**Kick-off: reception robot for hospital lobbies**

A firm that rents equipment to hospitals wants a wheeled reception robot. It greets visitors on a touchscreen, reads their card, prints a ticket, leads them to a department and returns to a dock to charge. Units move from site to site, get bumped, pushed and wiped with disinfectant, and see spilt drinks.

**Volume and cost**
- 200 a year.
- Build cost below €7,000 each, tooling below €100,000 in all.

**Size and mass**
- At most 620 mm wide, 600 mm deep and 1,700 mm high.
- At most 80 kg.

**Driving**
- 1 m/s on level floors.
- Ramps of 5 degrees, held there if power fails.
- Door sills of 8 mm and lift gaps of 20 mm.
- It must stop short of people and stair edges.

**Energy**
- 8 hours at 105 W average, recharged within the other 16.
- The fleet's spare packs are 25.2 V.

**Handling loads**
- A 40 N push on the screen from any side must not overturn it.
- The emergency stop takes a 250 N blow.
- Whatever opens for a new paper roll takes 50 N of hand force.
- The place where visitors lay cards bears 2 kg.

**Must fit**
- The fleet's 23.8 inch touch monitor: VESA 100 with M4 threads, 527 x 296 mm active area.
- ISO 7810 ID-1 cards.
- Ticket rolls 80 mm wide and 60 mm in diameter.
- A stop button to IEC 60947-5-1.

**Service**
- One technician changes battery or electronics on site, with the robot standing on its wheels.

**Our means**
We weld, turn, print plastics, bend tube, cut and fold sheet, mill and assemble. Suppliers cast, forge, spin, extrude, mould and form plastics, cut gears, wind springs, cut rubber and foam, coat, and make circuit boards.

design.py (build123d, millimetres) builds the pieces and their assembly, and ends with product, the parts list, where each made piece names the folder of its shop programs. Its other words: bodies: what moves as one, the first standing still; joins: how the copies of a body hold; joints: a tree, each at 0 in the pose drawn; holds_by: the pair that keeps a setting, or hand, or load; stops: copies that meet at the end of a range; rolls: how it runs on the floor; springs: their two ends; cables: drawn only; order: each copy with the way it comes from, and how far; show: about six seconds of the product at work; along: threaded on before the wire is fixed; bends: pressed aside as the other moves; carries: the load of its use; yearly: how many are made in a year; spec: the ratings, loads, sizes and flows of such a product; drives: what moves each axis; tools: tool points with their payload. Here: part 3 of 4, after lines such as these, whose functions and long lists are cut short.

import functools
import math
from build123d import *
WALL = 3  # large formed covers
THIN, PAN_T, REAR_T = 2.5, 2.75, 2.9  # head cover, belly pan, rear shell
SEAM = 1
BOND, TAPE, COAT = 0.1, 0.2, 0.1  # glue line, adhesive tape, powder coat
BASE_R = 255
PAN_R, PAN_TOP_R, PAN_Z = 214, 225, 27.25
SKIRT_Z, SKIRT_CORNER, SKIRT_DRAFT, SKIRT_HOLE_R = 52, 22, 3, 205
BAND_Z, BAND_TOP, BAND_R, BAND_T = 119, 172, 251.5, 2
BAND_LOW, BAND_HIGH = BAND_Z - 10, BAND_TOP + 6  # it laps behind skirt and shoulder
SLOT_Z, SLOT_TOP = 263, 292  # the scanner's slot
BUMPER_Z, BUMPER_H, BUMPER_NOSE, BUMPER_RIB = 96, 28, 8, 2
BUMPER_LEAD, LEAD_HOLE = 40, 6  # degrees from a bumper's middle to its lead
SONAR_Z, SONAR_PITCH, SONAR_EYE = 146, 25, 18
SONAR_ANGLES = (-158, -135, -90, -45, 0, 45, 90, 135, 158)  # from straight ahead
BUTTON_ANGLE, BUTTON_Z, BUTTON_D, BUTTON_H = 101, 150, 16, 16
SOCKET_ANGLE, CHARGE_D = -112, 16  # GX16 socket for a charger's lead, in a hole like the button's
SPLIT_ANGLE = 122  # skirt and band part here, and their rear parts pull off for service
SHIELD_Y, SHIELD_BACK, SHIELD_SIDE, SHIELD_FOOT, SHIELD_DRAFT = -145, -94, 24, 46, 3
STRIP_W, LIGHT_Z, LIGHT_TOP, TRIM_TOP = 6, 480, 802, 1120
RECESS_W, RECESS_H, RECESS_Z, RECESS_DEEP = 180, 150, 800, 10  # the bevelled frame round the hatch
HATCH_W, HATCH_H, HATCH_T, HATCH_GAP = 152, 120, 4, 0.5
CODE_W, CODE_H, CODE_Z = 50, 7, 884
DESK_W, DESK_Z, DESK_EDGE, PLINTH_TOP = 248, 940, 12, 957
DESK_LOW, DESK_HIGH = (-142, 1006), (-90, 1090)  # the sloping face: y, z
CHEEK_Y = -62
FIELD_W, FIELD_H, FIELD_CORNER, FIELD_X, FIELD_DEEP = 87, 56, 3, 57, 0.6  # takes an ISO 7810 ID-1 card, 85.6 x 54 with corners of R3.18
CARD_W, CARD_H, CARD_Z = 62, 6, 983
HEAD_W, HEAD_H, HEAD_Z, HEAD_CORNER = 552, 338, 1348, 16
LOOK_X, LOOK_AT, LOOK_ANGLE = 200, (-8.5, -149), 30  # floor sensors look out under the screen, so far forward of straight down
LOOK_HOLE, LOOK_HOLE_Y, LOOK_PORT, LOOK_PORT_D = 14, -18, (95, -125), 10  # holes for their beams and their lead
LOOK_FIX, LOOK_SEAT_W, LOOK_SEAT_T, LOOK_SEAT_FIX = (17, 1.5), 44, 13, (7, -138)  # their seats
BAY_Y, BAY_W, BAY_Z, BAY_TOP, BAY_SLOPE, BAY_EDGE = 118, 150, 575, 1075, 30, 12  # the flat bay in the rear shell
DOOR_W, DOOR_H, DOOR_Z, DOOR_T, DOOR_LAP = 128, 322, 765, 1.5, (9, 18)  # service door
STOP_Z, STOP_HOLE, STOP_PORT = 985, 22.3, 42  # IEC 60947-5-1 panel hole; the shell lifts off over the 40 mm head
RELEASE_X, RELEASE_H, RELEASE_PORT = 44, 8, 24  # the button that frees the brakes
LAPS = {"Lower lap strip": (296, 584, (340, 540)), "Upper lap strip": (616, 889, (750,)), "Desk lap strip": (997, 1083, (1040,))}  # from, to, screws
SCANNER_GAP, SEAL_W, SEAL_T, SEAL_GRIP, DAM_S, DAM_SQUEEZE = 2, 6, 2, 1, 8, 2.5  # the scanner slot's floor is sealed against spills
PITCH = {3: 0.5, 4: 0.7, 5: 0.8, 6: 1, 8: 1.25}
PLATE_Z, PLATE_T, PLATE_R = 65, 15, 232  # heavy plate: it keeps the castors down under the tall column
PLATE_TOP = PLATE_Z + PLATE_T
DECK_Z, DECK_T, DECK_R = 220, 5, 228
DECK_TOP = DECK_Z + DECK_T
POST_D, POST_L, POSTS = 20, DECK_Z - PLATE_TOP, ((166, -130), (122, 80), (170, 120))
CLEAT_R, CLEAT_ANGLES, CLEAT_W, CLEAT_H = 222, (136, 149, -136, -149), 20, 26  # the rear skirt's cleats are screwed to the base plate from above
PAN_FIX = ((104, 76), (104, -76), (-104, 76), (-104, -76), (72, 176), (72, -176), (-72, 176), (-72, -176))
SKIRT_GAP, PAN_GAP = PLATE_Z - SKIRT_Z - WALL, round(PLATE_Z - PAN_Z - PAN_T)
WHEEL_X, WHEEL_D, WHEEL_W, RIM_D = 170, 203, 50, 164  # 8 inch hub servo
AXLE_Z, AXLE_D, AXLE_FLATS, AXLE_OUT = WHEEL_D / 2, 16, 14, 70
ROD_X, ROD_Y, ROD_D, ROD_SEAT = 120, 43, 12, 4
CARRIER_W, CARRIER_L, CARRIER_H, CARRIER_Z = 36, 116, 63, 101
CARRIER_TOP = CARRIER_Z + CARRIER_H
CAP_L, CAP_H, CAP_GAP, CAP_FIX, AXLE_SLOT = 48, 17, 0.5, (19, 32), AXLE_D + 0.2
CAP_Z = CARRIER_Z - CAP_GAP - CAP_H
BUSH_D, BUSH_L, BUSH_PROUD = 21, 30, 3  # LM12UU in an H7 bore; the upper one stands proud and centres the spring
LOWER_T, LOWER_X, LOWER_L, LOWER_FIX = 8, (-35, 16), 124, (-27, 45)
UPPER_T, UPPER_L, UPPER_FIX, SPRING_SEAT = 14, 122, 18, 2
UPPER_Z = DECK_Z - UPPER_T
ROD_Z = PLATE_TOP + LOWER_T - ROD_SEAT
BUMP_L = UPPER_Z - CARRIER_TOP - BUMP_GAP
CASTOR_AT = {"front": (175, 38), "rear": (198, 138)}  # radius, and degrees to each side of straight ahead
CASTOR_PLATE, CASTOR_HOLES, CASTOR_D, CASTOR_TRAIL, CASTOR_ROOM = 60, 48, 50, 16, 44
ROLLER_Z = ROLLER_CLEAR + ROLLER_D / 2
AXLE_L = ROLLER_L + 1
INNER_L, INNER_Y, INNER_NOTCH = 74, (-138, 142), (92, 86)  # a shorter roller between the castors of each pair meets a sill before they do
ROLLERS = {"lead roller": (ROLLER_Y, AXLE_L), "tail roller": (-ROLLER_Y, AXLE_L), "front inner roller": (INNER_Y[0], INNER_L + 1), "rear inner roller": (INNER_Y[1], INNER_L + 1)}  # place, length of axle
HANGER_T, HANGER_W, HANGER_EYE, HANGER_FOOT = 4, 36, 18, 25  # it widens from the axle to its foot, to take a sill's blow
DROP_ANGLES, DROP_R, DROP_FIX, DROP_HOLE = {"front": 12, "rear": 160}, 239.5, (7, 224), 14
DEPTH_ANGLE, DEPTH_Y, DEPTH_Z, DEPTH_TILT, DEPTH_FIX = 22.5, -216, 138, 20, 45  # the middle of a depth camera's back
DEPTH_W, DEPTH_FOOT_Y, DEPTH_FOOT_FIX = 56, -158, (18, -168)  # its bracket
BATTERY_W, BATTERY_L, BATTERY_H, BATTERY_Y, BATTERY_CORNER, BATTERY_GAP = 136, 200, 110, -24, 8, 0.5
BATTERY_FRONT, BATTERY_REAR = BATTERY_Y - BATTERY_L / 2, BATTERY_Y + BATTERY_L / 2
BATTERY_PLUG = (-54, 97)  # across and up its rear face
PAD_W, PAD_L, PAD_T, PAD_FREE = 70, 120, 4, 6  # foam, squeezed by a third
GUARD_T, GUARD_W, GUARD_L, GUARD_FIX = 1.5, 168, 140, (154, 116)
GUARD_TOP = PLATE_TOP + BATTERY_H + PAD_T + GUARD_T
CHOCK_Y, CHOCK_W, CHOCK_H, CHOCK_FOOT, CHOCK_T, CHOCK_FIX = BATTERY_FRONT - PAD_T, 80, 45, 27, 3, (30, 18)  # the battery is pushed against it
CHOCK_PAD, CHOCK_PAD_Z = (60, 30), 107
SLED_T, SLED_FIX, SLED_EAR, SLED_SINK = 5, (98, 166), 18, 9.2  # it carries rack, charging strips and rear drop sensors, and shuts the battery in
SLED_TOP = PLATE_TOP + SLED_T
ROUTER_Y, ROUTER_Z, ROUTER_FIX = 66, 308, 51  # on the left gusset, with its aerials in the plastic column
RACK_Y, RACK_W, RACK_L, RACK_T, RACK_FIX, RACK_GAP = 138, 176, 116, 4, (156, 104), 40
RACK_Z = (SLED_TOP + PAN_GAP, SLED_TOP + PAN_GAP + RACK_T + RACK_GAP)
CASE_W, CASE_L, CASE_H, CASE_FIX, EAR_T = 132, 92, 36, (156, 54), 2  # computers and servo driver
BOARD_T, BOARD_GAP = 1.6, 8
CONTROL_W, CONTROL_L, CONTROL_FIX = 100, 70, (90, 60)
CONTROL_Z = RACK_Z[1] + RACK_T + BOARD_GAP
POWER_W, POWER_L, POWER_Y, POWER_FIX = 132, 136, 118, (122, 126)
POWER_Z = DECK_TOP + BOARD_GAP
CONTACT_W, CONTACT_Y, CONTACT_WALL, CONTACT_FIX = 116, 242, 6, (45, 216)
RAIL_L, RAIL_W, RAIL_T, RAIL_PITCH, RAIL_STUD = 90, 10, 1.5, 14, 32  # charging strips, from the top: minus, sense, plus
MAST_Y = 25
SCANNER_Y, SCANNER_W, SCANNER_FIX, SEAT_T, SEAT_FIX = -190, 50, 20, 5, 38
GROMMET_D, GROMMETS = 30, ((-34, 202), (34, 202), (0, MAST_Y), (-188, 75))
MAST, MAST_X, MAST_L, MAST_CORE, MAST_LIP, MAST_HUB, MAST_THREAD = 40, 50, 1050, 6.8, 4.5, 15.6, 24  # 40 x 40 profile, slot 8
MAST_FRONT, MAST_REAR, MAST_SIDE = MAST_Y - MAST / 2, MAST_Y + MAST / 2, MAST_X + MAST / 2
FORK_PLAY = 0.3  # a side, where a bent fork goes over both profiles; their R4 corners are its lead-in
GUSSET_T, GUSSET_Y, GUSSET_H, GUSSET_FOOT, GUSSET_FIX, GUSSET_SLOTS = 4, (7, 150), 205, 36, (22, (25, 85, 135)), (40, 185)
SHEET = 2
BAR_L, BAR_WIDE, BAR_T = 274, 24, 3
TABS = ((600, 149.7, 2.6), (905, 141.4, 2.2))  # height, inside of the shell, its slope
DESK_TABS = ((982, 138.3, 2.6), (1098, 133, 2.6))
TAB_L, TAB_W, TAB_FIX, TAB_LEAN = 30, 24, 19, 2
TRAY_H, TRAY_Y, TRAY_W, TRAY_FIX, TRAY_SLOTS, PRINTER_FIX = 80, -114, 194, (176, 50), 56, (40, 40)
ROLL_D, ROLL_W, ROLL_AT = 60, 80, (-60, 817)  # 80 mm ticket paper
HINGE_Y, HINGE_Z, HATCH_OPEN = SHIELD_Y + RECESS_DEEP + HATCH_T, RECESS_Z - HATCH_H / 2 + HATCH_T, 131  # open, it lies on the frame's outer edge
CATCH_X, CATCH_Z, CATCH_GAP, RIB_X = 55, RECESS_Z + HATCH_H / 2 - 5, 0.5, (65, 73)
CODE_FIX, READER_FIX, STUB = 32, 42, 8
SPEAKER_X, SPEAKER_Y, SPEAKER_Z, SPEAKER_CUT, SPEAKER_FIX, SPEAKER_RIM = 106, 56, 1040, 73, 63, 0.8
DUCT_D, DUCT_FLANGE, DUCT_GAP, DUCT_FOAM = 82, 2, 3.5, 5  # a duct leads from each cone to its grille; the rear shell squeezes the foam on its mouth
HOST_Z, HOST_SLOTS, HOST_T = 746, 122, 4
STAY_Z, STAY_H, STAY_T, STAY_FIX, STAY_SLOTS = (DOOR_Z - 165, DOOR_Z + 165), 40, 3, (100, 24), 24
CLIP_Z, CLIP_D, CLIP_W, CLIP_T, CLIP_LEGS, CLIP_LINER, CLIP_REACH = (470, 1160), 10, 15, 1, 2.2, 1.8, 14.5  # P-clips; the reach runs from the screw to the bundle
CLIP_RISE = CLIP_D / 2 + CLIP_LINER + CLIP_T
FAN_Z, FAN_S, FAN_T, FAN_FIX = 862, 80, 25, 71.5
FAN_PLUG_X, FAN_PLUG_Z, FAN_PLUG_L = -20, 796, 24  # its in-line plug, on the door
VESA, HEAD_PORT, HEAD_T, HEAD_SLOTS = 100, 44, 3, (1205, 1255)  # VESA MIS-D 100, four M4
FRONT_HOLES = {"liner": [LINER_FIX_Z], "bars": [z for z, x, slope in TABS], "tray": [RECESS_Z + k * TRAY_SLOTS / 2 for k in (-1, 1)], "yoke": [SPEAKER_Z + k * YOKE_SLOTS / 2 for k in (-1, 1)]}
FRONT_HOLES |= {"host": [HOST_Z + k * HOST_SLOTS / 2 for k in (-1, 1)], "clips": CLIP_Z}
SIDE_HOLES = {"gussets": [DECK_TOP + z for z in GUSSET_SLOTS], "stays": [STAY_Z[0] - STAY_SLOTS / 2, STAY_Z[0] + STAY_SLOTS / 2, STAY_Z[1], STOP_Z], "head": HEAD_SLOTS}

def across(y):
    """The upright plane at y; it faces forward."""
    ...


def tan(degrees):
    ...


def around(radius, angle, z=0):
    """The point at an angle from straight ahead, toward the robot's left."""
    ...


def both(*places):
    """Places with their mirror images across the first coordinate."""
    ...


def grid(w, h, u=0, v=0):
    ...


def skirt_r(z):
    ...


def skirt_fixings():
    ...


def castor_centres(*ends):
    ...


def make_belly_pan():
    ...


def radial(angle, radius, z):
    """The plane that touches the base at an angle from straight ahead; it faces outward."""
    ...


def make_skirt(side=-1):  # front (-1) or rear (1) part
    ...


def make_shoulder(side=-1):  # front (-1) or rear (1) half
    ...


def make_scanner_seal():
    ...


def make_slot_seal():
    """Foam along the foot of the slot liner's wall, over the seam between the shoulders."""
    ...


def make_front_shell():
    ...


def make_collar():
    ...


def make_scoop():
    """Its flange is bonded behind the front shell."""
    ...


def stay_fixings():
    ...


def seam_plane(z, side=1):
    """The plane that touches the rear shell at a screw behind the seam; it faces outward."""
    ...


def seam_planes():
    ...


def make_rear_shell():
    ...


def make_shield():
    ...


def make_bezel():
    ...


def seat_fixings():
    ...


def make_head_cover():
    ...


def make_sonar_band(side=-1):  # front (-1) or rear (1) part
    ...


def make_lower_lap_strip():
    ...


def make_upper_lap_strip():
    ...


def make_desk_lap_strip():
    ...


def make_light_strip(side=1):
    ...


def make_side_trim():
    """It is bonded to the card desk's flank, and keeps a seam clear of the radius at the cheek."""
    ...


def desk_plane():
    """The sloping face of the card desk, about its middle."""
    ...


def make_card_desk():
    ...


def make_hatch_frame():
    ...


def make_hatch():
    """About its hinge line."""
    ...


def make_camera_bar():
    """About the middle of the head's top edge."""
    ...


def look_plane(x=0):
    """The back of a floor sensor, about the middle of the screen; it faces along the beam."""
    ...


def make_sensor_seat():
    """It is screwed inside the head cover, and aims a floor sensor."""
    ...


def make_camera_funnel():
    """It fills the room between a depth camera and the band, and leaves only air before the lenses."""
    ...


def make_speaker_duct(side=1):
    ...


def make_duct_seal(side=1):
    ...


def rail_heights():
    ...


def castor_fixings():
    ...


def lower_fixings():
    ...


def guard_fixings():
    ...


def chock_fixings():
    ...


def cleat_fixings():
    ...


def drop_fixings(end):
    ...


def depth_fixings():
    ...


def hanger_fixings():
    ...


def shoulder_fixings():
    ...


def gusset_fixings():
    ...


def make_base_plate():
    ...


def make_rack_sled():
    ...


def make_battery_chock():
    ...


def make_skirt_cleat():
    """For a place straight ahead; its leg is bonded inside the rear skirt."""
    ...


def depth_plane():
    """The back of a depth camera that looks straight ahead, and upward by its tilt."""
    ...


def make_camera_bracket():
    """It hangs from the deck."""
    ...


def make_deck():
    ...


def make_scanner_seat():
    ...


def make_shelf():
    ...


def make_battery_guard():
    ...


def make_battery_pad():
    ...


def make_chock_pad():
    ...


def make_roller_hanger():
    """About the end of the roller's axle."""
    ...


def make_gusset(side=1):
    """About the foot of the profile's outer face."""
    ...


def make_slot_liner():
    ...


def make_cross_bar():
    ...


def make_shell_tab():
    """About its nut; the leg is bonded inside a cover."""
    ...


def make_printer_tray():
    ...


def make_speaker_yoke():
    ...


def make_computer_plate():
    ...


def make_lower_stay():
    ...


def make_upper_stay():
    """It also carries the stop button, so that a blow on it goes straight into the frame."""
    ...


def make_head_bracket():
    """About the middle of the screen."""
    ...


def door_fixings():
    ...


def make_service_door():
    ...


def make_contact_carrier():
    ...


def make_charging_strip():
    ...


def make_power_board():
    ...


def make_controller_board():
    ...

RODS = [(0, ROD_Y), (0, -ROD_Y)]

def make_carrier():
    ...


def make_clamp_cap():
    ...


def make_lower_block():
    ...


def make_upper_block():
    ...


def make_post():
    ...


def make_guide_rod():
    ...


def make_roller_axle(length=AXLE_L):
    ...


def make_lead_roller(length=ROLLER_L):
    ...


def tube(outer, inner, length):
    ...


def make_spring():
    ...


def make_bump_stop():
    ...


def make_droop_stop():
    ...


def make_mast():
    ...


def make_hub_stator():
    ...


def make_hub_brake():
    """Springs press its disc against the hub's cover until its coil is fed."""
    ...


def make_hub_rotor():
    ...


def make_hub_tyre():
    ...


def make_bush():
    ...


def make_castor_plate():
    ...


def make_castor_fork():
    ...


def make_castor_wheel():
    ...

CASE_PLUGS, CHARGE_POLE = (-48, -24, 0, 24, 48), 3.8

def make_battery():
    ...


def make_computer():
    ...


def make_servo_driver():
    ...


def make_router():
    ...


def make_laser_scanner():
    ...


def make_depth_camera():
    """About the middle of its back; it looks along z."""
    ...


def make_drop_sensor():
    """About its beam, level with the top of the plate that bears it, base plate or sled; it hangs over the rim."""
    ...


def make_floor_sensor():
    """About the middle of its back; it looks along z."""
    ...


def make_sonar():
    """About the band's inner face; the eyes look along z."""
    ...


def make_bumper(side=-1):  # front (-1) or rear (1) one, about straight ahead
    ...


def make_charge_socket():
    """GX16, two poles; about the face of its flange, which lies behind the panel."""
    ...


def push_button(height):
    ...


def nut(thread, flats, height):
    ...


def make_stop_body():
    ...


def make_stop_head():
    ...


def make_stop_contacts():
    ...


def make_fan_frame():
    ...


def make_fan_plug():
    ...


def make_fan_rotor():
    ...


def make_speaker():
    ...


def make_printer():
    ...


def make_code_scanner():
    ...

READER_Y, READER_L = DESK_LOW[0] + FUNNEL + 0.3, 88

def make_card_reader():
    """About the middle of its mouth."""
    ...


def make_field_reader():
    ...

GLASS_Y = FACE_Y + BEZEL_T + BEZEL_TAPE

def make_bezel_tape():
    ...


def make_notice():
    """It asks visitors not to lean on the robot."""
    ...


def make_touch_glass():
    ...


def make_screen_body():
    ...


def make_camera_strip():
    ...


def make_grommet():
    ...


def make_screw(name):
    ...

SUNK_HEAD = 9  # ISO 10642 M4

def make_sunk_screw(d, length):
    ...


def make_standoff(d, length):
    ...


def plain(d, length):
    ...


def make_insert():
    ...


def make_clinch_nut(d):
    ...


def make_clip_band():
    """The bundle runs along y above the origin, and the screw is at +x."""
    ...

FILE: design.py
def make_clip_liner():
    run, arc = 5.65, 284
    with BuildPart() as liner:
        with BuildSketch(Plane.YZ) as channel:  # it grips the band's edges
            with Locations((0, (CLIP_T + CLIP_LINER - 0.8) / 2)):
                Rectangle(CLIP_W + 2.4, CLIP_T + CLIP_LINER + 0.8)
            with Locations((0, CLIP_T / 2)):
                Rectangle(CLIP_W + 0.1, CLIP_T + 0.1, mode=Mode.SUBTRACT)
            with Locations((0, -0.5)):
                Rectangle(CLIP_W - 4, 1.2, mode=Mode.SUBTRACT)
        extrude(amount=run)
        revolve(channel.sketch, Axis((0, 0, CLIP_RISE), (0, 1, 0)), arc)
        split(bisect_by=Plane.XY)
    return liner.part


LUG_T, LUG_L, LUG_BARREL = 0.75, 9, 3.3


def make_ring_terminal():
    with BuildPart() as lug:
        with BuildSketch():
            Circle(2.85)
            Rectangle(4.8, 0.85 * LUG_BARREL, align=(Align.MIN, Align.CENTER))
            Circle(1.6, mode=Mode.SUBTRACT)
        extrude(amount=LUG_T)
        with BuildSketch(Plane.YZ.offset(LUG_L)):
            with Locations((0, LUG_BARREL / 2)):
                Circle(LUG_BARREL / 2)
                Circle(LUG_BARREL / 2 - LUG_T, mode=Mode.SUBTRACT)
        extrude(amount=-4.8)
    return lug.part


def make_terminal_sleeve():
    with BuildPart() as sleeve:
        with BuildSketch(Plane.YZ.offset(5)):
            with Locations((0, LUG_BARREL / 2)):
                Circle(2.15)
                Circle(LUG_BARREL / 2 + 0.03, mode=Mode.SUBTRACT)
        extrude(amount=10)
        fillet(sleeve.edges().filter_by(GeomType.CIRCLE).group_by(Axis.X)[-1].sort_by(SortBy.RADIUS)[-1], 0.2)
    return sleeve.part


# ---------------------------------------------------------------- where the copies go
UP, DOWN, FRONT, REAR, LEFT, RIGHT = (0, 0, 1), (0, 0, -1), (0, -1, 0), (0, 1, 0), (1, 0, 0), (-1, 0, 0)
SIDES = {"left": Location(), "right": Rot(0, 0, 180)}
PLACES = {}


def at(point, way=UP, x_dir=None):
    """A place whose z points the given way; where that is level, its y points up."""
    way = Vector(way)
    return Location(Plane(point, x_dir or (LEFT if abs(way.Z) > 0.99 else Vector(UP).cross(way)), way))


def fit(piece, places):
    """Notes further copies of a piece, and gives their names."""
    known = PLACES.setdefault(piece, [])
    names = [f"{piece}-{len(known) + k + 1}" for k in range(len(places))]
    known.extend(places)
    return names


def on_level(piece, points, z, way=UP):
    return fit(piece, [at((x, y, z), way) for x, y in points])


def on_wall(piece, points, y, way):
    return fit(piece, [at((x, y, z), way) for x, z in points])


def in_masts(way, heights, t, sides=(1, -1)):
    """Screws into the profiles' tapped cross holes, with their heads t off the face."""
    spots = [(Vector(side * MAST_X, MAST_Y, z), Vector(side * way[0], way[1])) for z in heights for side in sides]
    return fit("Button screw M6x30", [at(p + w * (MAST / 2 + t), w) for p, w in spots])


def shell_tabs(rows, t):
    """Tabs that are bonded inside a cover, their nuts, and their screws through sheet of thickness t."""
    places = [Pos(side * (x - TAB_FIX), MAST_FRONT - t, z) * Rot(0, 90 - side * (90 + slope), 0) for z, x, slope in rows for side in (1, -1)]
    holes = both(*[(x - TAB_FIX, z) for z, x, slope in rows])
    return fit("Shell tab", places), on_wall("Clinch nut M4", holes, MAST_FRONT - t - SHEET, FRONT), on_wall("Button screw M4x8", holes, MAST_FRONT, REAR)


def suspension(turn):
    """The copies of one wheel's module."""

    def here(piece, points, z, way=UP):
        return fit(piece, [turn * at((ROD_X + x, y, z), way) for x, y in points])

    middle, wheel = [(0, 0)], [(WHEEL_X - ROD_X, 0)]
    return {
        "lower": here("Lower block", middle, PLATE_TOP),
        "rods": here("Guide rod", RODS, ROD_Z),
        "foot screws": here("Cap screw M6x16", RODS, PLATE_TOP, DOWN),
        "droop": here("Droop stop", RODS, PLATE_TOP + LOWER_T),
        "carrier": here("Carrier", middle, CARRIER_Z),
        "upper bushes": here("Bush", RODS, CARRIER_TOP + BUSH_PROUD - BUSH_L),
        "lower bushes": here("Bush", RODS, CARRIER_Z + BUSH_L, DOWN),
        "stator": here("Hub motor stator", wheel, AXLE_Z) + here("Hub motor brake", wheel, AXLE_Z),
        "wheel": here("Hub motor rotor", wheel, AXLE_Z) + here("Tyre", wheel, AXLE_Z),
        "cap": here("Clamp cap", middle, CAP_Z),
        "cap screws": here("Cap screw M6x30", grid(*CAP_FIX), CAP_Z, DOWN),
        "springs": here("Spring", RODS, CARRIER_TOP),
        "bump": here("Bump stop", middle, UPPER_Z - BUMP_L),
        "upper": here("Upper block", middle, UPPER_Z),
        "head screws": here("Cap screw M6x20", RODS, DECK_Z),
    }


MODULES = {side: suspension(turn) for side, turn in SIDES.items()}
CASTOR_PLACES = {f"{end} {side}": Rot(0, 0, sign * angle) * Pos(0, -radius, PLATE_Z) for end, (radius, angle) in CASTOR_AT.items() for side, sign in zip(SIDES, (1, -1))}
CASTORS = dict(zip(CASTOR_PLACES, castor_centres(*CASTOR_AT)))
CASTOR_AXLE_Z = CASTOR_D / 2
castor_plates = fit("Castor plate", list(CASTOR_PLACES.values()))
castor_forks = on_level("Castor fork", CASTORS.values(), PLATE_Z)
castor_wheels = on_level("Castor wheel", [(x, y + CASTOR_TRAIL) for x, y in CASTORS.values()], CASTOR_AXLE_Z)
castor_screws = on_level("Cap screw M6x16", castor_fixings(), PLATE_Z - 2, DOWN)
roller_axles = [fit("Roller axle" if run == AXLE_L else "Inner axle", [at((-run / 2, y, ROLLER_Z), LEFT)])[0] for y, run in ROLLERS.values()]
rollers = [fit("Lead roller" if run == AXLE_L else "Inner roller", [at(((1 - run) / 2, y, ROLLER_Z), LEFT)])[0] for y, run in ROLLERS.values()]
hangers = [fit("Roller hanger", [Pos(0, y, ROLLER_Z) * turn * Pos(run / 2, 0) for turn in SIDES.values()]) for y, run in ROLLERS.values()]
axle_screws = [fit("Button screw M5x10", [at((side * (run / 2 + HANGER_T), y, ROLLER_Z), (side, 0, 0)) for side in (1, -1)]) for y, run in ROLLERS.values()]
hanger_screws = on_level("Button screw M5x10", hanger_fixings(), PLATE_Z - HANGER_T, DOWN)
module_screws = on_level("Cap screw M6x16", lower_fixings(), PLATE_TOP + LOWER_T)
posts = on_level("Post", both(*POSTS), PLATE_TOP)
post_screws = on_level("Cap screw M6x30", both(*POSTS), PLATE_Z, DOWN)
skirt_standoffs = on_level("Standoff M4x10", skirt_fixings(), PLATE_Z, DOWN)
skirt_screws = on_level("Button screw M4x8", skirt_fixings(), SKIRT_Z, DOWN)
cleats = fit("Skirt cleat", [Rot(0, 0, angle) * Pos(0, 0, PLATE_TOP) for angle in CLEAT_ANGLES])
cleat_screws = on_level("Button screw M4x10", cleat_fixings(), PLATE_TOP + SHEET)
pan_standoffs = on_level("Standoff M4x35", PAN_FIX, PLATE_Z, DOWN)
pan_screws = on_level("Button screw M4x8", PAN_FIX, PAN_Z, DOWN)
guard_screws = on_level("Button screw M4x10", guard_fixings(), PLATE_TOP + GUARD_T)
chock_screws = on_level("Button screw M5x10", chock_fixings(), PLATE_TOP + CHOCK_T)
DROP_Z = {"front": PLATE_TOP, "rear": SLED_TOP}
drop_sensors = {end: fit("Drop sensor", [Rot(0, 0, side * DROP_ANGLES[end]) * Pos(0, -DROP_R, z) for side in (1, -1)]) for end, z in DROP_Z.items()}
drop_screws = {end: on_level("Button screw M4x6", drop_fixings(end), z + EAR_T) for end, z in DROP_Z.items()}
driver_screws = on_level("Button screw M4x6", grid(*CASE_FIX, v=RACK_Y), SLED_TOP + EAR_T)
rack_standoffs = [on_level(f"Standoff M4x{length}", grid(*RACK_FIX, v=RACK_Y), z, DOWN) for length, z in zip((PAN_GAP, RACK_GAP), RACK_Z)]
rack_screws = on_level("Countersunk screw M4x12", grid(*RACK_FIX, v=RACK_Y), PLATE_TOP + (SLED_SINK - SUNK_HEAD) / 2, DOWN)
sled_screws = on_level("Cap screw M6x16", both(SLED_FIX), SLED_TOP)
shelves = fit("Shelf", [Pos(0, RACK_Y, z) for z in RACK_Z])
computers = fit("Computer", [Pos(0, RACK_Y, RACK_Z[0] + RACK_T), at((0, MAST_REAR + HOST_T, HOST_Z), REAR, LEFT)])
navigator_screws = on_level("Button screw M4x6", grid(*CASE_FIX, v=RACK_Y), RACK_Z[0] + RACK_T + EAR_T)
shelf_nuts = on_level("Nut M4", grid(*RACK_FIX, v=RACK_Y), RACK_Z[1] + RACK_T)
control_standoffs = on_level("Standoff M3x8", grid(*CONTROL_FIX, v=RACK_Y), CONTROL_Z - BOARD_GAP)
control_screws = on_level("Pan screw M3x6", grid(*CONTROL_FIX, v=RACK_Y), CONTROL_Z + BOARD_T)
STUDS = both(*[(RAIL_STUD, z) for z in rail_heights()])
rails = on_wall("Charging strip", [(0, z) for z in rail_heights()], CONTACT_Y, REAR)
studs = on_wall("Stud", STUDS, CONTACT_Y + RAIL_T, FRONT)
stud_nuts = on_wall("Nut M3", STUDS, CONTACT_Y - CONTACT_WALL, FRONT)
LUG_Y, LUG_SIDES = CONTACT_Y - CONTACT_WALL - 2.4, (-1, 1, -1)
LUGS = [(side * RAIL_STUD, z) for side, z in zip(LUG_SIDES, rail_heights())]
lugs = [name for piece in ("Ring terminal", "Terminal sleeve") for name in fit(piece, [at((x, LUG_Y, z), FRONT, (x, 0, 0)) for x, z in LUGS])]
lug_nuts = on_wall("Nut M3", LUGS, LUG_Y - LUG_T, FRONT)
contact_screws = on_level("Button screw M4x10", both(CONTACT_FIX), SLED_TOP + CONTACT_WALL)
sonars = fit("Sonar", [Location(radial(angle, BAND_R - BAND_T, SONAR_Z)) for angle in SONAR_ANGLES])
rear_sonars = [name for name, angle in zip(sonars, SONAR_ANGLES) if abs(angle) > SPLIT_ANGLE]
front_sonars = [name for name in sonars if name not in rear_sonars]
bumpers = fit("Bumper", [SIDES["left"]]) + fit("Rear bumper", [SIDES["right"]])
BUTTON_AT = Location(radial(BUTTON_ANGLE, BAND_R, BUTTON_Z))
SOCKET_AT = Location(radial(SOCKET_ANGLE, BAND_R - BAND_T - 0.2, BUTTON_Z))

deck_screws = on_level("Cap screw M6x20", both(*POSTS), DECK_TOP) + on_level("Cap screw M6x16", grid(2 * ROD_X, 2 * UPPER_FIX), DECK_TOP)
grommets = on_level("Grommet", GROMMETS, DECK_Z)
masts = on_level("Mast", both((MAST_X, MAST_Y)), DECK_TOP)
mast_screws = on_level("Cap screw M8x25", both((MAST_X, MAST_Y)), DECK_Z, DOWN)
gusset_screws = in_masts(LEFT, SIDE_HOLES["gussets"], GUSSET_T)
gusset_bolts = on_level("Cap screw M6x20", gusset_fixings(), DECK_TOP + GUSSET_T)
gusset_nuts = on_level("Lock nut M6", gusset_fixings(), DECK_Z, DOWN)

ROUTER_AT = at((MAST_SIDE + GUSSET_T, ROUTER_Y, ROUTER_Z), LEFT, UP)
router_screws = fit("Pan screw M3x6", [ROUTER_AT * Pos(x, y, EAR_T) for x, y in both((ROUTER_FIX, 0))])
camera_brackets = fit("Camera bracket", [Rot(0, 0, side * DEPTH_ANGLE) for side in (1, -1)])
depth_cameras = fit("Depth camera", [place * Location(depth_plane()) for place in PLACES["Camera bracket"]])
camera_funnels = fit("Camera funnel", PLACES["Camera bracket"])
depth_screws = [fit("Pan screw M3x6", [place * at((x, y, -SHEET), DOWN) for x, y in both((DEPTH_FIX / 2, 0))]) for place in PLACES["Depth camera"]]
hanging_screws = on_level("Button screw M4x6", depth_fixings(), DECK_Z - SHEET, DOWN)
scanner_screws = on_level("Pan screw M3x10", both((SCANNER_FIX, SCANNER_Y)), DECK_TOP, DOWN)
seat_screws = on_level("Button screw M4x10", both((SEAT_FIX, SCANNER_Y)), DECK_TOP + SEAT_T)
power_standoffs = on_level("Standoff M3x8", grid(*POWER_FIX, v=POWER_Y), DECK_TOP)
power_screws = on_level("Pan screw M3x6", grid(*POWER_FIX, v=POWER_Y), POWER_Z + BOARD_T)
shoulder_standoffs = on_level("Standoff M4x35", shoulder_fixings(), DECK_TOP)
shoulder_screws = on_level("Button screw M4x8", shoulder_fixings(), SLOT_Z)

liner_screws = in_masts(FRONT, FRONT_HOLES["liner"], SHEET)
bars = on_wall("Cross bar", [(0, z) for z, x, slope in TABS], MAST_FRONT, FRONT)
bar_screws = in_masts(FRONT, FRONT_HOLES["bars"], BAR_T)
tabs, tab_nuts, tab_screws = shell_tabs(TABS, BAR_T)
tray_screws = in_masts(FRONT, FRONT_HOLES["tray"], SHEET)
printer_screws = on_wall("Button screw M4x8", grid(*PRINTER_FIX, v=RECESS_Z), MAST_FRONT, REAR)
frame_inserts = on_wall("Insert", grid(*TRAY_FIX, v=RECESS_Z), TRAY_Y, REAR)
frame_screws = on_wall("Button screw M4x10", grid(*TRAY_FIX, v=RECESS_Z), TRAY_Y + SHEET, REAR)
hinge_pins = fit("Hinge pin", [at((side * (HATCH_W / 2 - 12.5), HINGE_Y, HINGE_Z), (side, 0, 0)) for side in (1, -1)])
frame_magnets = on_wall("Magnet", both((CATCH_X, CATCH_Z)), HINGE_Y + CATCH_GAP, REAR)
hatch_magnets = on_wall("Magnet", both((CATCH_X, CATCH_Z)), HINGE_Y, FRONT)
CODE_Y = SHIELD_Y + 2 * WALL + BOND + STUB
code_screws = on_wall("Tapping screw", both((CODE_FIX, CODE_Z)), CODE_Y + EAR_T, REAR)
yoke_screws = in_masts(FRONT, FRONT_HOLES["yoke"], SHEET)
speakers = fit("Speaker", [at((side * SPEAKER_X, SPEAKER_Y, SPEAKER_Z), (side, 0, 0)) for side in (1, -1)])
speaker_nuts = fit("Clinch nut M3", [place * at((x, y, -SHEET), DOWN) for place in PLACES["Speaker"] for x, y in grid(SPEAKER_FIX, SPEAKER_FIX)])
speaker_screws = fit("Pan screw M3x10", [place * Pos(x, y, SPEAKER_RIM + DUCT_FLANGE) for place in PLACES["Speaker"] for x, y in grid(SPEAKER_FIX, SPEAKER_FIX)])
desk_tabs, desk_nuts, desk_screws = shell_tabs(DESK_TABS, SHEET)
FIELD_AT = Location(desk_plane().offset(-WALL - BOND))
field_readers = fit("Field reader", [FIELD_AT * Pos(x, y) for x, y in both((FIELD_X, 0))])
reader_screws = on_wall("Tapping screw", both((READER_FIX, CARD_Z)), DESK_LOW[0] + WALL + STUB + EAR_T, REAR)
trims = fit("Side trim", [at((x, CHEEK_Y - BOND, LIGHT_TOP + SEAM), LEFT) for x in (DESK_W / 2 + BOND, -DESK_W / 2 - BOND - STRIP_W)])
plate_screws = in_masts(REAR, FRONT_HOLES["host"], HOST_T)
host_screws = on_wall("Button screw M4x6", grid(*CASE_FIX, v=HOST_Z), MAST_REAR + HOST_T + EAR_T, REAR)
stay_nuts = on_wall("Clinch nut M4", stay_fixings(), BAY_Y - REAR_T - STAY_T, FRONT)
stay_screws = in_masts(LEFT, SIDE_HOLES["stays"], FORK_PLAY + STAY_T)
CLIPS = {"feeds": (1, CLIP_Z[0]), "signals": (-1, CLIP_Z[0]), "head": (1, CLIP_Z[1])}  # side, height
clips = [fit(f"Clip {piece} {CLIP_D}", [at((side * (MAST_X - CLIP_REACH), MAST_REAR, z), REAR, (side, 0, 0))])[0] for side, z in CLIPS.values() for piece in ("band", "liner")]
clip_screws = [name for side, z in CLIPS.values() for name in in_masts(REAR, [z], CLIP_LEGS, [side])]
bracket_screws = in_masts(LEFT, SIDE_HOLES["head"], FORK_PLAY + HEAD_T)
laps = {name: fit(name, list(SIDES.values())) for name in LAPS}
LAP_INSERTS = {laps[name][k]: fit("Insert", [Location(seam_plane(z, side).offset(-WALL - BOND)) for z in screws]) for name, (low, high, screws) in LAPS.items() for k, side in enumerate((1, -1))}
shell_laps, desk_laps = laps["Lower lap strip"] + laps["Upper lap strip"], laps["Desk lap strip"]
seam_screws = fit("Button screw M4x10", [Location(plane) for plane in seam_planes()])
vesa_screws = on_wall("Cap screw M4x12", grid(VESA, VESA, v=HEAD_Z), HEAD_T, REAR)
rear_screws = on_wall("Button screw M4x8", [p for p in stay_fixings() if p not in door_fixings()], BAY_Y, REAR)
door_screws = on_wall("Button screw M4x10", door_fixings(), BAY_Y + DOOR_T, REAR)
fan_screws = on_wall("Button screw M4x35", grid(FAN_FIX, FAN_FIX, v=FAN_Z), BAY_Y + DOOR_T, REAR)
fan_nuts = on_wall("Lock nut M4", grid(FAN_FIX, FAN_FIX, v=FAN_Z), BAY_Y - FAN_T, FRONT)
STOP_AT, FAN_AT, HEAD_AT = at((0, BAY_Y - REAR_T, STOP_Z), REAR), at((0, BAY_Y, FAN_Z), FRONT), Pos(0, -COAT, HEAD_Z)
RELEASE_AT = Pos(RELEASE_X, 0) * STOP_AT
sensor_seats = fit("Sensor seat", [HEAD_AT * Pos(side * LOOK_X, 0) for side in (1, -1)])
floor_sensors = fit("Floor sensor", [HEAD_AT * Location(look_plane(side * LOOK_X)) for side in (1, -1)])
look_screws = [fit("Tapping screw", [place * Pos(x, y, EAR_T) for x, y in both(LOOK_FIX)]) for place in PLACES["Floor sensor"]]
look_seat_screws = fit("Tapping screw", [at((x, 0, HEAD_Z + z), REAR) for x, z in seat_fixings()])
STANDARDS = {"Cap screw": "ISO4762", "Button screw": "ISO7380", "Pan screw": "ISO7045", "Countersunk screw": "ISO10642"}
SCREWS = {name: f"{STANDARDS[kind]} {name.split()[-1]}" for name in PLACES for kind in STANDARDS if name.startswith(kind)} | {"Tapping screw": "TAPPING 2.9x9.5"}


def copies(name, piece=None):
    piece = piece or make_screw(SCREWS[name])
    return [place * piece for place in PLACES[name]]


# ---------------------------------------------------------------- plugs and cable ways
POWER_PLUGS = {"charger": (-60.5, 50), "socket": (-52, 50), "battery": (-38, 53), "driver": (-16, 53), "button": (-61, -20), "release": (-61, -35), "right brake": (-6, -42), "left brake": (4, -42)}
POWER_PLUGS |= {name: (x, 59) for name, x in (("fan", 13), ("scanner", 22), ("router", 31), ("controller", 40), ("navigator", 50))}
POWER_PLUGS |= {name: (x, -60) for name, x in (("right light", -51), ("left light", -41), ("screen", -30), ("stop", -8), ("link", 13.3), ("printer", 34), ("host", 48))}
CONTROL_PLUGS = {"dock": (-16, 29), "navigator": (-2, 29), "driver": (13, 29), "supply": (33, 29), "sonars": (44, 8), "link": (-6, -29)}
CONTROL_PLUGS |= {"front bumper": (44, -7), "rear bumper": (-44, 0), "left drop": (44, -19), "right drop": (-44, -19)}
CONTROL_PLUGS |= {"left rear drop": (-28, 29), "right rear drop": (-44, 14), "floor sensors": (20, -29)}
BEND = 4  # radius of a cable's bends, in diameters
RED, BLACK_LEAD, SIGNAL, DATA = "red rubber", "black rubber", "grey rubber", "blue rubber"
DECK_RUN, POLE = 198, 3.6  # cables run at this height under the deck; an XT60 plug's pins lie so far from its middle
SEAT_R = {"feeds": 2.9, "signals": 3.4, "head": 2.4}  # the cables lie on this circle in their clip


def lead(d, finish, *corners, leaves="chassis"):
    """A cable that runs straight from corner to corner, with a bend at each."""
    points = [Vector(c) for c in corners]
    ways = [(b - a).normalized() for a, b in zip(points, points[1:])]
    wanted = [0, *[d * max(2, BEND * tan(a.get_angle(b) / 2)) for a, b in zip(ways, ways[1:])], 0]
    room = [(b - a).length / max(u + v, d) for a, b, u, v in zip(points, points[1:], wanted, wanted[1:])]  # two bends share a short run
    through = [(points[0], ways[0])]
    for k, (corner, before, after) in enumerate(zip(points[1:], ways, ways[1:])):
        reach = wanted[k + 1] * min(1, *room[k : k + 2])
        if (corner - through[-1][0]).length > reach + 2:
            through.append((corner - before * reach, before))
        through.append((corner + after * reach, after))
    if (points[-1] - through[-1][0]).dot(ways[-1]) < 2:
        through.pop()
    through.append((points[-1], ways[-1]))
    return {"d": d, "finish": finish, "through": [[leaves if k < 2 else "chassis", [round(v, 1) for v in p], [round(v, 3) for v in w]] for k, (p, w) in enumerate(through)]}


def from_power(name, z, pin=(0, 0)):
    x, y = POWER_PLUGS[name]
    return [(x + pin[0], POWER_Y + y + pin[1], height) for height in (POWER_Z + BOARD_T, z)]


def in_clip(name, angle, *heights, radius=None):
    x, y, _ = around(SEAT_R[name] if radius is None else radius, angle)
    return upright(CLIPS[name][0] * (MAST_X - CLIP_REACH) + x, MAST_REAR + CLIP_RISE + y, *heights)


def battery_core(finish, pin, x):
    """Down through the deck, and over the rack to the battery's rear face."""
    z = PLATE_TOP + BATTERY_PLUG[1] + pin
    return lead(4, finish, *from_power("battery", 257, (pin, 0)), *upright(x, 203, 257, 192 + 1.4 * pin), (-62, 172, z), (BATTERY_PLUG[0], 110, z), (BATTERY_PLUG[0], BATTERY_REAR - 8, z))


def driver_core(finish, pin, x):
    return lead(4, finish, *from_power("driver", 257, (pin, 0)), *upright(x, 203, 257, 170), *to_driver(pin - CASE_PLUGS[3], 203))


def from_control(name, z=DECK_RUN - 8):
    x, y = CONTROL_PLUGS[name]
    return [(x, RACK_Y + y, height) for height in (CONTROL_Z + BOARD_T, z)]


def from_host(column, row, z):
    return [(CASE_PLUGS[column], MAST_REAR + HOST_T + (10, 24)[row], height) for height in (HOST_Z + CASE_L / 2 - 6, z)]


def to_host(column):
    return [(CASE_PLUGS[column], MAST_REAR + HOST_T + 14, HOST_Z - CASE_L / 2 + rise) for rise in (-40, 6)]


def to_navigator(column, y):
    return [(CASE_PLUGS[column], depth, RACK_Z[0] + RACK_T + 14) for depth in (y, RACK_Y + CASE_L / 2 - 6)]


def to_driver(x, y):
    return [(x, depth, SLED_TOP + 14) for depth in (y, RACK_Y + CASE_L / 2 - 8)]


def to_router(x, run=30):
    return [(ROUTER_AT * Pos(x, -32 - depth, 12)).position for depth in (run, -6)]


def upright(x, y, *heights):
    return [(x, y, z) for z in heights]


def to_sonar(angle, side):
    place = Location(radial(angle, BAND_R - BAND_T, SONAR_Z))
    return [(place * Pos(side * SONAR_PITCH / 2, rise, -7)).position for rise in (26, 7)]


def sonar_link(start, end):
    return lead(3, SIGNAL, *reversed(to_sonar(start, 1)), around(BAND_R - 8, (start + end) / 2, SONAR_Z + 26), *to_sonar(end, -1))


def from_depth_camera(k):
    return [(PLACES["Depth camera"][k] * Pos(DEPTH_W / 2 + 7, 0, z)).position for z in (6, -30)]


def from_drop_sensor(end, sign, z):
    return [around(DROP_R, sign * DROP_ANGLES[end], height) for height in (DROP_Z[end] + 6, z)]


def to_floor_sensor(k, socket):
    return [(PLACES["Floor sensor"][k] * Pos(6 * socket, out, 6)).position for out in (17, 1)]


def floor_lead():
    """Up the column in the middle of the signals, and through the back of the head to the left floor sensor."""
    low = [*from_control("floor sensors", 208), *upright(7, MAST_Y + 5, 208, 270), (-24, 64, 330), *in_clip("signals", 0, 405, 580, radius=0)]
    high = [(-20, 70, 620), *upright(-12, 14, 690, 960), (-8, 50, 1040), (46, 62, 1100), *in_clip("head", 90, 1140, 1180, radius=3.4)]
    head = [*[(LOOK_PORT[0], y, HEAD_Z + LOOK_PORT[1]) for y in (56, -24)], (LOOK_X + 6, -26, HEAD_Z - 120)]
    return lead(3, SIGNAL, *low, *high, *head, *to_floor_sensor(0, 1))


def drop_lead(side, sign):
    return lead(3, SIGNAL, *from_drop_sensor("front", sign, 106), *upright(sign * 12, -140, 106, DECK_RUN + 2), *reversed(from_control(f"{side} drop", DECK_RUN + 2)))


def from_bumper(turn):
    return [around(radius, BUMPER_LEAD + turn, z) for radius, z in ((skirt_r(BUMPER_Z), BUMPER_Z), (BASE_R - 25, BUMPER_Z), (BASE_R - 25, DECK_RUN - 8))]


def to_lug(k, x):
    side, y, z = LUG_SIDES[k], LUG_Y - LUG_BARREL / 2, rail_heights()[k]
    return [*upright(side * x, y, BAND_HIGH + 6, z), (side * (RAIL_STUD + LUG_L), y, z)]


def motor_lead(side, sign):
    z = AXLE_Z - 1.3
    way = [(WHEEL_X - 20, 0, z), (77, 0, z), (80, 46, 132), (99, 84, 132), (99, RACK_Y, SLED_TOP + 16), (CASE_W / 2 - 8, RACK_Y, SLED_TOP + 16)]
    return lead(5, BLACK_LEAD, *[(sign * x, y, z) for x, y, z in way], leaves=f"{side} carriage")


def brake_lead(side, sign):
    z = AXLE_Z + 2.6
    way = [(WHEEL_X - 20, 0, z), (80, 0, z), (78, -50, 140), (78, 0, 212), *upright(4, MAST_Y - 5, 212, 262)]
    return lead(2.5, RED, *[(sign * x, y, z) for x, y, z in way], (1 + 1.6 * sign, 56, 262), *reversed(from_power(f"{side} brake", 262)), leaves=f"{side} carriage")


def to_light(side):
    return [(side * x, y, z) for x, y, z in ((16, 14, 660), (16, -20, 690), (104, -40, 740), (110, -66, LIGHT_TOP - 12), (127.5, -93, LIGHT_TOP - 12))]


def to_field(side, x):
    socket = [(FIELD_AT * Pos(side * FIELD_X, 0, -depth)).position for depth in (40, EAR_T + 2)]
    return [(x, -30, SPEAKER_Z - 15), *socket]


def to_speaker(side):
    return upright(side * (SPEAKER_X - 21), SPEAKER_Y, SPEAKER_Z - 60, SPEAKER_Z - 33)


def to_stop(side, x, y):
    return [*upright(x, y, 660, 895), *upright(side * 5, BAY_Y - REAR_T - 39, 945, STOP_Z - 13)]


def to_fan_plug(end, *runs):
    return upright(FAN_PLUG_X, BAY_Y - 3.5, *[FAN_PLUG_Z + end * (FAN_PLUG_L / 2 + run) for run in runs])


if __name__ == "__main__":
    assembly = Compound(children=[
        Pos(0, 0, PLATE_Z) * make_base_plate(),  # Base plate-1
        *copies("Castor plate", make_castor_plate()),  # Castor plate
        *copies("Castor fork", make_castor_fork()),  # Castor fork
        *copies("Castor wheel", make_castor_wheel()),  # Castor wheel
        *copies("Roller hanger", make_roller_hanger()),  # Roller hanger
        *copies("Roller axle", make_roller_axle()),  # Roller axle
        *copies("Lead roller", make_lead_roller()),  # Lead roller
        *copies("Inner axle", make_roller_axle(INNER_L + 1)),  # Inner axle
        *copies("Inner roller", make_lead_roller(INNER_L)),  # Inner roller
        *copies("Lower block", make_lower_block()),  # Lower block
        *copies("Guide rod", make_guide_rod()),  # Guide rod
        *copies("Droop stop", make_droop_stop()),  # Droop stop
        *copies("Carrier", make_carrier()),  # Carrier
        *copies("Bush", make_bush()),  # Bush
        *copies("Hub motor stator", make_hub_stator()),  # Hub motor stator
        *copies("Hub motor brake", make_hub_brake()),  # Hub motor brake
        *copies("Hub motor rotor", make_hub_rotor()),  # Hub motor rotor
        *copies("Tyre", make_hub_tyre()),  # Tyre
        *copies("Clamp cap", make_clamp_cap()),  # Clamp cap
        *copies("Spring", make_spring()),  # Spring
        *copies("Bump stop", make_bump_stop()),  # Bump stop
        *copies("Upper block", make_upper_block()),  # Upper block
        *copies("Post", make_post()),  # Post
        Pos(0, 0, PLATE_TOP) * make_battery(),  # Battery-1
        Pos(0, BATTERY_Y, GUARD_TOP - GUARD_T - PAD_FREE) * make_battery_pad(),  # Battery pad-1
        Pos(0, BATTERY_Y, PLATE_TOP) * make_battery_guard(),  # Battery guard-1
        Pos(0, 0, PLATE_TOP) * make_battery_chock(),  # Battery chock-1
        at((0, CHOCK_Y, CHOCK_PAD_Z), REAR) * make_chock_pad(),  # Chock pad-1
        *copies("Drop sensor", make_drop_sensor()),  # Drop sensor
        *copies("Camera bracket", make_camera_bracket()),  # Camera bracket
        *copies("Depth camera", make_depth_camera()),  # Depth camera
        *copies("Camera funnel", make_camera_funnel()),  # Camera funnel
        ROUTER_AT * make_router(),  # Router-1
        Pos(0, 0, PLATE_TOP) * make_rack_sled(),  # Rack sled-1
        Pos(0, RACK_Y, SLED_TOP) * make_servo_driver(),  # Servo driver-1
        *copies("Shelf", make_shelf()),  # Shelf
        *copies("Computer", make_computer()),  # Computer
        Pos(0, RACK_Y, CONTROL_Z) * make_controller_board(),  # Controller board-1
        make_contact_carrier(),  # Contact carrier-1
        *copies("Charging strip", make_charging_strip()),  # Charging strip
        Pos(0, 0, DECK_Z) * make_deck(),  # Deck-1
        *copies("Grommet", make_grommet()),  # Grommet
        Pos(0, SCANNER_Y, DECK_TOP) * make_scanner_seat(),  # Scanner seat-1
        Pos(0, SCANNER_Y, DECK_TOP + SEAT_T) * make_laser_scanner(),  # Laser scanner-1
        Pos(0, POWER_Y, POWER_Z) * make_power_board(),  # Power board-1
        make_belly_pan(),  # Belly pan-1
        make_skirt(),  # Skirt-1
        make_skirt(1),  # Rear skirt-1
        *copies("Skirt cleat", make_skirt_cleat()),  # Skirt cleat
        *copies("Bumper", make_bumper()),  # Bumper
        *copies("Rear bumper", make_bumper(1)),  # Rear bumper
        make_sonar_band(),  # Sonar band-1
        make_sonar_band(1),  # Rear band-1
        *copies("Sonar", make_sonar()),  # Sonar
        BUTTON_AT * push_button(BUTTON_H),  # Power button-1
        BUTTON_AT * Pos(0, 0, -BAND_T - 3.25) * nut(BUTTON_D, 19, 3),  # Power button nut-1
        SOCKET_AT * make_charge_socket(),  # Charge socket-1
        SOCKET_AT * Pos(0, 0, BAND_T + 0.2) * nut(CHARGE_D, 18, 2),  # Charge socket nut-1
        make_shoulder(),  # Front shoulder-1
        make_shoulder(1),  # Rear shoulder-1
        Pos(0, SCANNER_Y, SLOT_Z - TAPE) * make_scanner_seal(),  # Scanner seal-1
        make_slot_liner(),  # Slot liner-1
        Pos(0, MAST_FRONT - SHEET - DAM_S / 2, SLOT_Z - DAM_SQUEEZE) * make_slot_seal(),  # Slot seal-1
        *copies("Mast", make_mast()),  # Mast
        Pos(MAST_SIDE, 0, DECK_TOP) * make_gusset(),  # Left gusset-1
        Pos(-MAST_SIDE, 0, DECK_TOP) * make_gusset(-1),  # Right gusset-1
        *copies("Cross bar", make_cross_bar()),  # Cross bar
        *copies("Shell tab", make_shell_tab()),  # Shell tab
        make_front_shell(),  # Front shell-1
        *copies("Lower lap strip", make_lower_lap_strip()),  # Lower lap strip
        *copies("Upper lap strip", make_upper_lap_strip()),  # Upper lap strip
        *copies("Desk lap strip", make_desk_lap_strip()),  # Desk lap strip
        make_collar(),  # Collar-1
        make_scoop(),  # Scoop-1
        make_light_strip(),  # Left light strip-1
        make_light_strip(-1),  # Right light strip-1
        Pos(0, 0, RECESS_Z) * make_printer_tray(),  # Printer tray-1
        Pos(0, 0, RECESS_Z) * make_printer(),  # Printer-1
        at((-ROLL_W / 2, *ROLL_AT), LEFT) * tube(ROLL_D, 13, ROLL_W),  # Paper roll-1
        make_shield(),  # Shield-1
        Pos(0, 0, RECESS_Z) * make_hatch_frame(),  # Hatch frame-1
        Pos(0, HINGE_Y, HINGE_Z) * make_hatch(),  # Hatch-1
        at((0, CODE_Y, CODE_Z), REAR) * make_code_scanner(),  # Code scanner-1
        Pos(0, 0, SPEAKER_Z) * make_speaker_yoke(),  # Speaker yoke-1
        *copies("Speaker", make_speaker()),  # Speaker
        make_speaker_duct(),  # Left speaker duct-1
        make_speaker_duct(-1),  # Right speaker duct-1
        make_duct_seal(),  # Left duct seal-1
        make_duct_seal(-1),  # Right duct seal-1
        make_card_desk(),  # Card desk-1
        *copies("Side trim", make_side_trim()),  # Side trim
        Pos(0, READER_Y, CARD_Z) * make_card_reader(),  # Card reader-1
        *copies("Field reader", make_field_reader()),  # Field reader
        at((0, MAST_REAR, HOST_Z), REAR) * make_computer_plate(),  # Computer plate-1
        Pos(0, 0, STAY_Z[0]) * make_lower_stay(),  # Lower stay-1
        Pos(0, 0, STAY_Z[1]) * make_upper_stay(),  # Upper stay-1
        make_rear_shell(),  # Rear shell-1
        at((0, BAY_Y, DOOR_Z), REAR) * make_service_door(),  # Service door-1
        FAN_AT * make_fan_frame(),  # Fan frame-1
        FAN_AT * make_fan_rotor(),  # Fan rotor-1
        at((FAN_PLUG_X, BAY_Y - BOND, FAN_PLUG_Z), FRONT) * make_fan_plug(),  # Fan plug-1
        RELEASE_AT * push_button(RELEASE_H),  # Release button-1
        RELEASE_AT * Pos(0, 0, -STAY_T - 3) * nut(BUTTON_D, 19, 3),  # Release button nut-1
        STOP_AT * make_stop_body(),  # Stop button-1
        STOP_AT * make_stop_head(),  # Stop button head-1
        STOP_AT * Pos(0, 0, -STAY_T - 6) * nut(22, 27, 6),  # Stop button nut-1
        STOP_AT * make_stop_contacts(),  # Stop button contacts-1
        Pos(0, 0, HEAD_Z) * make_head_bracket(),  # Head bracket-1
        HEAD_AT * make_head_cover(),  # Head cover-1
        *copies("Sensor seat", make_sensor_seat()),  # Sensor seat
        *copies("Floor sensor", make_floor_sensor()),  # Floor sensor
        HEAD_AT * make_screen_body(),  # Screen-1
        HEAD_AT * make_touch_glass(),  # Touch glass-1
        HEAD_AT * Location(across(GLASS_Y)) * make_bezel_tape(),  # Bezel tape-1
        HEAD_AT * make_bezel(),  # Bezel-1
        HEAD_AT * make_notice(),  # Notice-1
        HEAD_AT * Pos(0, 0, HEAD_H / 2) * make_camera_bar(),  # Camera bar-1
        HEAD_AT * Pos(0, 0, HEAD_H / 2) * make_camera_strip(),  # Camera strip-1
        *copies("Standoff M3x8", make_standoff(3, BOARD_GAP)),  # Standoff M3x8
        *copies("Standoff M4x10", make_standoff(4, SKIRT_GAP)),  # Standoff M4x10
        *copies("Standoff M4x35", make_standoff(4, PAN_GAP)),  # Standoff M4x35
        *copies("Standoff M4x40", make_standoff(4, RACK_GAP)),  # Standoff M4x40
        *copies("Lock nut M6", nut(6, 10, 7)),  # Lock nut M6
        *copies("Lock nut M4", nut(4, 7, 5)),  # Lock nut M4
        *copies("Clinch nut M4", make_clinch_nut(4)),  # Clinch nut M4
        *copies("Clinch nut M3", make_clinch_nut(3)),  # Clinch nut M3

        *copies("Clip band 10", make_clip_band()),  # Clip band 10
        *copies("Clip liner 10", make_clip_liner()),  # Clip liner 10
        *copies("Ring terminal", make_ring_terminal()),  # Ring terminal
        *copies("Terminal sleeve", make_terminal_sleeve()),  # Terminal sleeve
        *copies("Nut M4", nut(4, 7, 3.2)),  # Nut M4
        *copies("Nut M3", nut(3, 5.5, 2.4)),  # Nut M3
        *copies("Stud", plain(3, 16)),  # Stud
        *copies("Insert", make_insert()),  # Insert
        *copies("Magnet", plain(6, 3)),  # Magnet
        *copies("Hinge pin", plain(3, 20)),  # Hinge pin
        *copies("Button screw M4x6"),  # Button screw M4x6
        *copies("Button screw M4x8"),  # Button screw M4x8
        *copies("Button screw M4x10"),  # Button screw M4x10
        *copies("Button screw M4x35"),  # Button screw M4x35
        *copies("Button screw M5x10"),  # Button screw M5x10
        *copies("Button screw M6x30"),  # Button screw M6x30
        *copies("Cap screw M4x12"),  # Cap screw M4x12
        *copies("Cap screw M6x16"),  # Cap screw M6x16
        *copies("Cap screw M6x20"),  # Cap screw M6x20
        *copies("Cap screw M6x30"),  # Cap screw M6x30
        *copies("Cap screw M8x25"),  # Cap screw M8x25
        *copies("Countersunk screw M4x12", make_sunk_screw(4, 12)),  # Countersunk screw M4x12
        *copies("Pan screw M3x6"),  # Pan screw M3x6
        *copies("Pan screw M3x10"),  # Pan screw M3x10
        *copies("Tapping screw"),  # Tapping screw
    ])


# ---------------------------------------------------------------- what the product is
WHITE, DARK, BLACK = "#f4f4f2 plastic", "#303235 plastic", "#141414 plastic"
WHITE_PAINT, FRAME_PAINT, ANODISED = "#f4f4f2 paint", "dark grey paint", "aluminium"
SHEET_ALLOY, BAR_ALLOY, PLATE_STEEL, SHEET_STEEL = "aluminium 5052-H32", "aluminium 6061-T6", "mild steel S235", "steel DC01"
HUB_MOTOR = "brushless hub servo motor 8 inch, 24 V 250 W, 7 Nm, 4096 line encoder, with spring-applied brake 7 Nm, IP67"
CASTOR = "swivel castor with non-marking 50 mm rubber wheel, 65 high, offset 16, holes 48 x 48, for 40 kg"
MONITOR = "open-frame touch monitor 23.8 inch, 12 V 20 W, VESA 100, USB hub"
STOP_BUTTON = "latching emergency stop button for a 22 mm hole, 40 mm mushroom head, 2 NC, 6 A"
POWER_BUTTON = "panel push button 16 mm, latching, raised, 3 A"
RELEASE_BUTTON = "brake release push button for a 16 mm hole, momentary, 22 mm collar, 3 A"
CHARGE_SOCKET = "circular panel socket GX16, 2 poles, 7 A"
DUCT_SEAL = "self-adhesive closed-cell foam ring 82 x 73 x 5"
FAN = "axial fan 80 x 80 x 25, 12 V, 64 m3/h"
SAFETY_EDGE = "hollow rubber safety edge 28 x 15 with contact strip and 8.2 k end resistor, 3 mm to switch, 9 mm overtravel, self-adhesive"
LIGHT = "flexible LED strip in a milky PVC sheath, blue, 6 mm, 12 V 2 W"
CLIP = f"P-clip {CLIP_D} mm, band {CLIP_W} wide, rubber-lined steel, M6"
LUG = "crimp ring terminal M3, red, 0.5-1.5 mm2"
CLINCHED = {"Speaker yoke-1": speaker_nuts, "Lower stay-1": stay_nuts[:4], "Upper stay-1": stay_nuts[4:]}
CLINCHED |= {tab: [name] for tab, name in zip(tabs + desk_tabs, tab_nuts + desk_nuts)}


def made(name, material, finish):
    return {name: {"folder": name.lower().replace(" ", "_"), "material": material, "finish": finish}}


def unit(name, sold_as, material, finish, grams, **more):
    return {name: {"bought": sold_as, "material": material, "finish": finish, "grams": grams, **more}}


def thread(d, start, end, male=False, pitch=None):
    return {"male": male, "d": d, "pitch": pitch or PITCH[d], "from": start, "to": end}


def standoff_unit(d, length):
    flats, stud = {3: (5.5, 6), 4: (7, 8)}[d]
    threads = [thread(d, (0, 0, -1), (0, 0, -stud), True), thread(d, (0, 0, length), (0, 0, length - 2 * d))]
    return unit(f"Standoff M{d}x{length}", f"brass hexagon standoff M{d} x {length}, with a stud of {stud}", "brass", "brass", round(0.0073 * flats**2 * length, 1), threads=threads)


def put(names, way=None, travel=40):
    names = [names] if isinstance(names, str) else list(names)
    return {"put": names, "from": list(way), "travel": travel} if way else {"put": names}


def drive(names, travel=40, back=False):
    """Steps that bring copies in along their own axes, those of one direction together."""
    ways = {}
    for name in names:
        piece, number = name.rsplit("-", 1)
        way = Plane(PLACES[piece][int(number) - 1]).z_dir * (-1 if back else 1)
        ways.setdefault(tuple(round(v, 4) + 0 for v in way), []).append(name)
    return [put(together, way, travel) for way, together in ways.items()]


def group(name, steps, way, travel):
    return [{"group": name, "steps": steps}, put("@" + name, way, travel)]


def clinched(sheet, way, travel):
    """Steps that press the nuts into a sheet, and then bring it in."""
    return group(sheet.lower(), [put(sheet), *drive(CLINCHED[sheet], 15)], way, travel)


def lap_order(strip):
    return group(strip.lower(), [put(strip), *drive(LAP_INSERTS[strip], 20)], REAR, 40)


def depth_camera_order(k):
    steps = [put(camera_brackets[k]), *drive([depth_cameras[k]], 20), *drive(depth_screws[k], 20), put(camera_funnels[k], Plane(PLACES["Depth camera"][k]).z_dir, 20)]
    return group(f"depth camera {k + 1}", steps, DOWN, 30)


def module_order(side, m):
    carriage = [put(m["carrier"]), *drive(m["upper bushes"] + m["lower bushes"], BUSH_L + 5), put(m["stator"] + m["wheel"], DOWN, 30), put(m["cap"], DOWN, 30), *drive(m["cap screws"])]
    steps = [put(m["lower"]), put(m["rods"], UP, 20), *drive(m["foot screws"]), put(m["droop"], UP, 140), *group(side + " carriage", carriage, UP, 150), put(m["springs"], UP, 80)]
    steps += [*group(side + " upper block", [put(m["upper"]), put(m["bump"], DOWN, 20)], UP, 80), *drive(m["head screws"])]
    return group(side + " module", steps, UP, 120)


def roller_order(k):
    steps = [put(roller_axles[k]), put(rollers[k], LEFT, 110), put(hangers[k][0], LEFT), put(hangers[k][1], RIGHT), *drive(axle_screws[k])]
    return group(list(ROLLERS)[k], steps, DOWN, 80)


def duct_order(side, way):
    return group(f"{side.lower()} duct", [put(f"{side} speaker duct-1"), put(f"{side} duct seal-1", way, 20)], way, 40)


def floor_sensor_order(k):
    return group(f"floor sensor {k + 1}", [put(sensor_seats[k]), *drive([floor_sensors[k]], 20), *drive(look_screws[k], 20)], FRONT, 40)


def strips_order():
    return [step for k, rail in enumerate(rails) for step in group(f"strip {k + 1}", [put(rail), put(studs[2 * k : 2 * k + 2], REAR, 20)], REAR, 30)]


def hinge(name, on, moves, point, axis, **more):
    return {"name": name, "type": "hinge", "on": on, "moves": moves, "at": point, "axis": axis, **more}


def on_side(side, point):
    return tuple(round(v, 3) for v in (SIDES[side] * Pos(point)).position)


product = {
    "name": "Hospital reception robot",
    "yearly": 200,
    "pieces": {
        **made("Belly pan", "ABS", "#8e9092 plastic"),
        **made("Skirt", "ABS", WHITE),
        **made("Rear skirt", "ABS", WHITE),
        **made("Sonar band", "PC", DARK),
        **made("Rear band", "PC", DARK),
        **made("Front shoulder", "ABS", WHITE),
        **made("Rear shoulder", "ABS", WHITE),
        **made("Front shell", "ABS", WHITE),
        **made("Collar", "ABS", WHITE),
        **made("Rear shell", "ABS", WHITE),
        **made("Shield", "ABS", WHITE),
        **made("Bezel", "ABS", DARK),
        **made("Head cover", "ABS", WHITE),
        **made("Side trim", "acrylic", DARK),
        **made("Scoop", "ABS", WHITE),
        **made("Card desk", "ABS", WHITE),
        **made("Hatch frame", "PA12", WHITE_PAINT),
        **made("Hatch", "PA12", WHITE_PAINT),
        **made("Camera bar", "PA12", DARK),
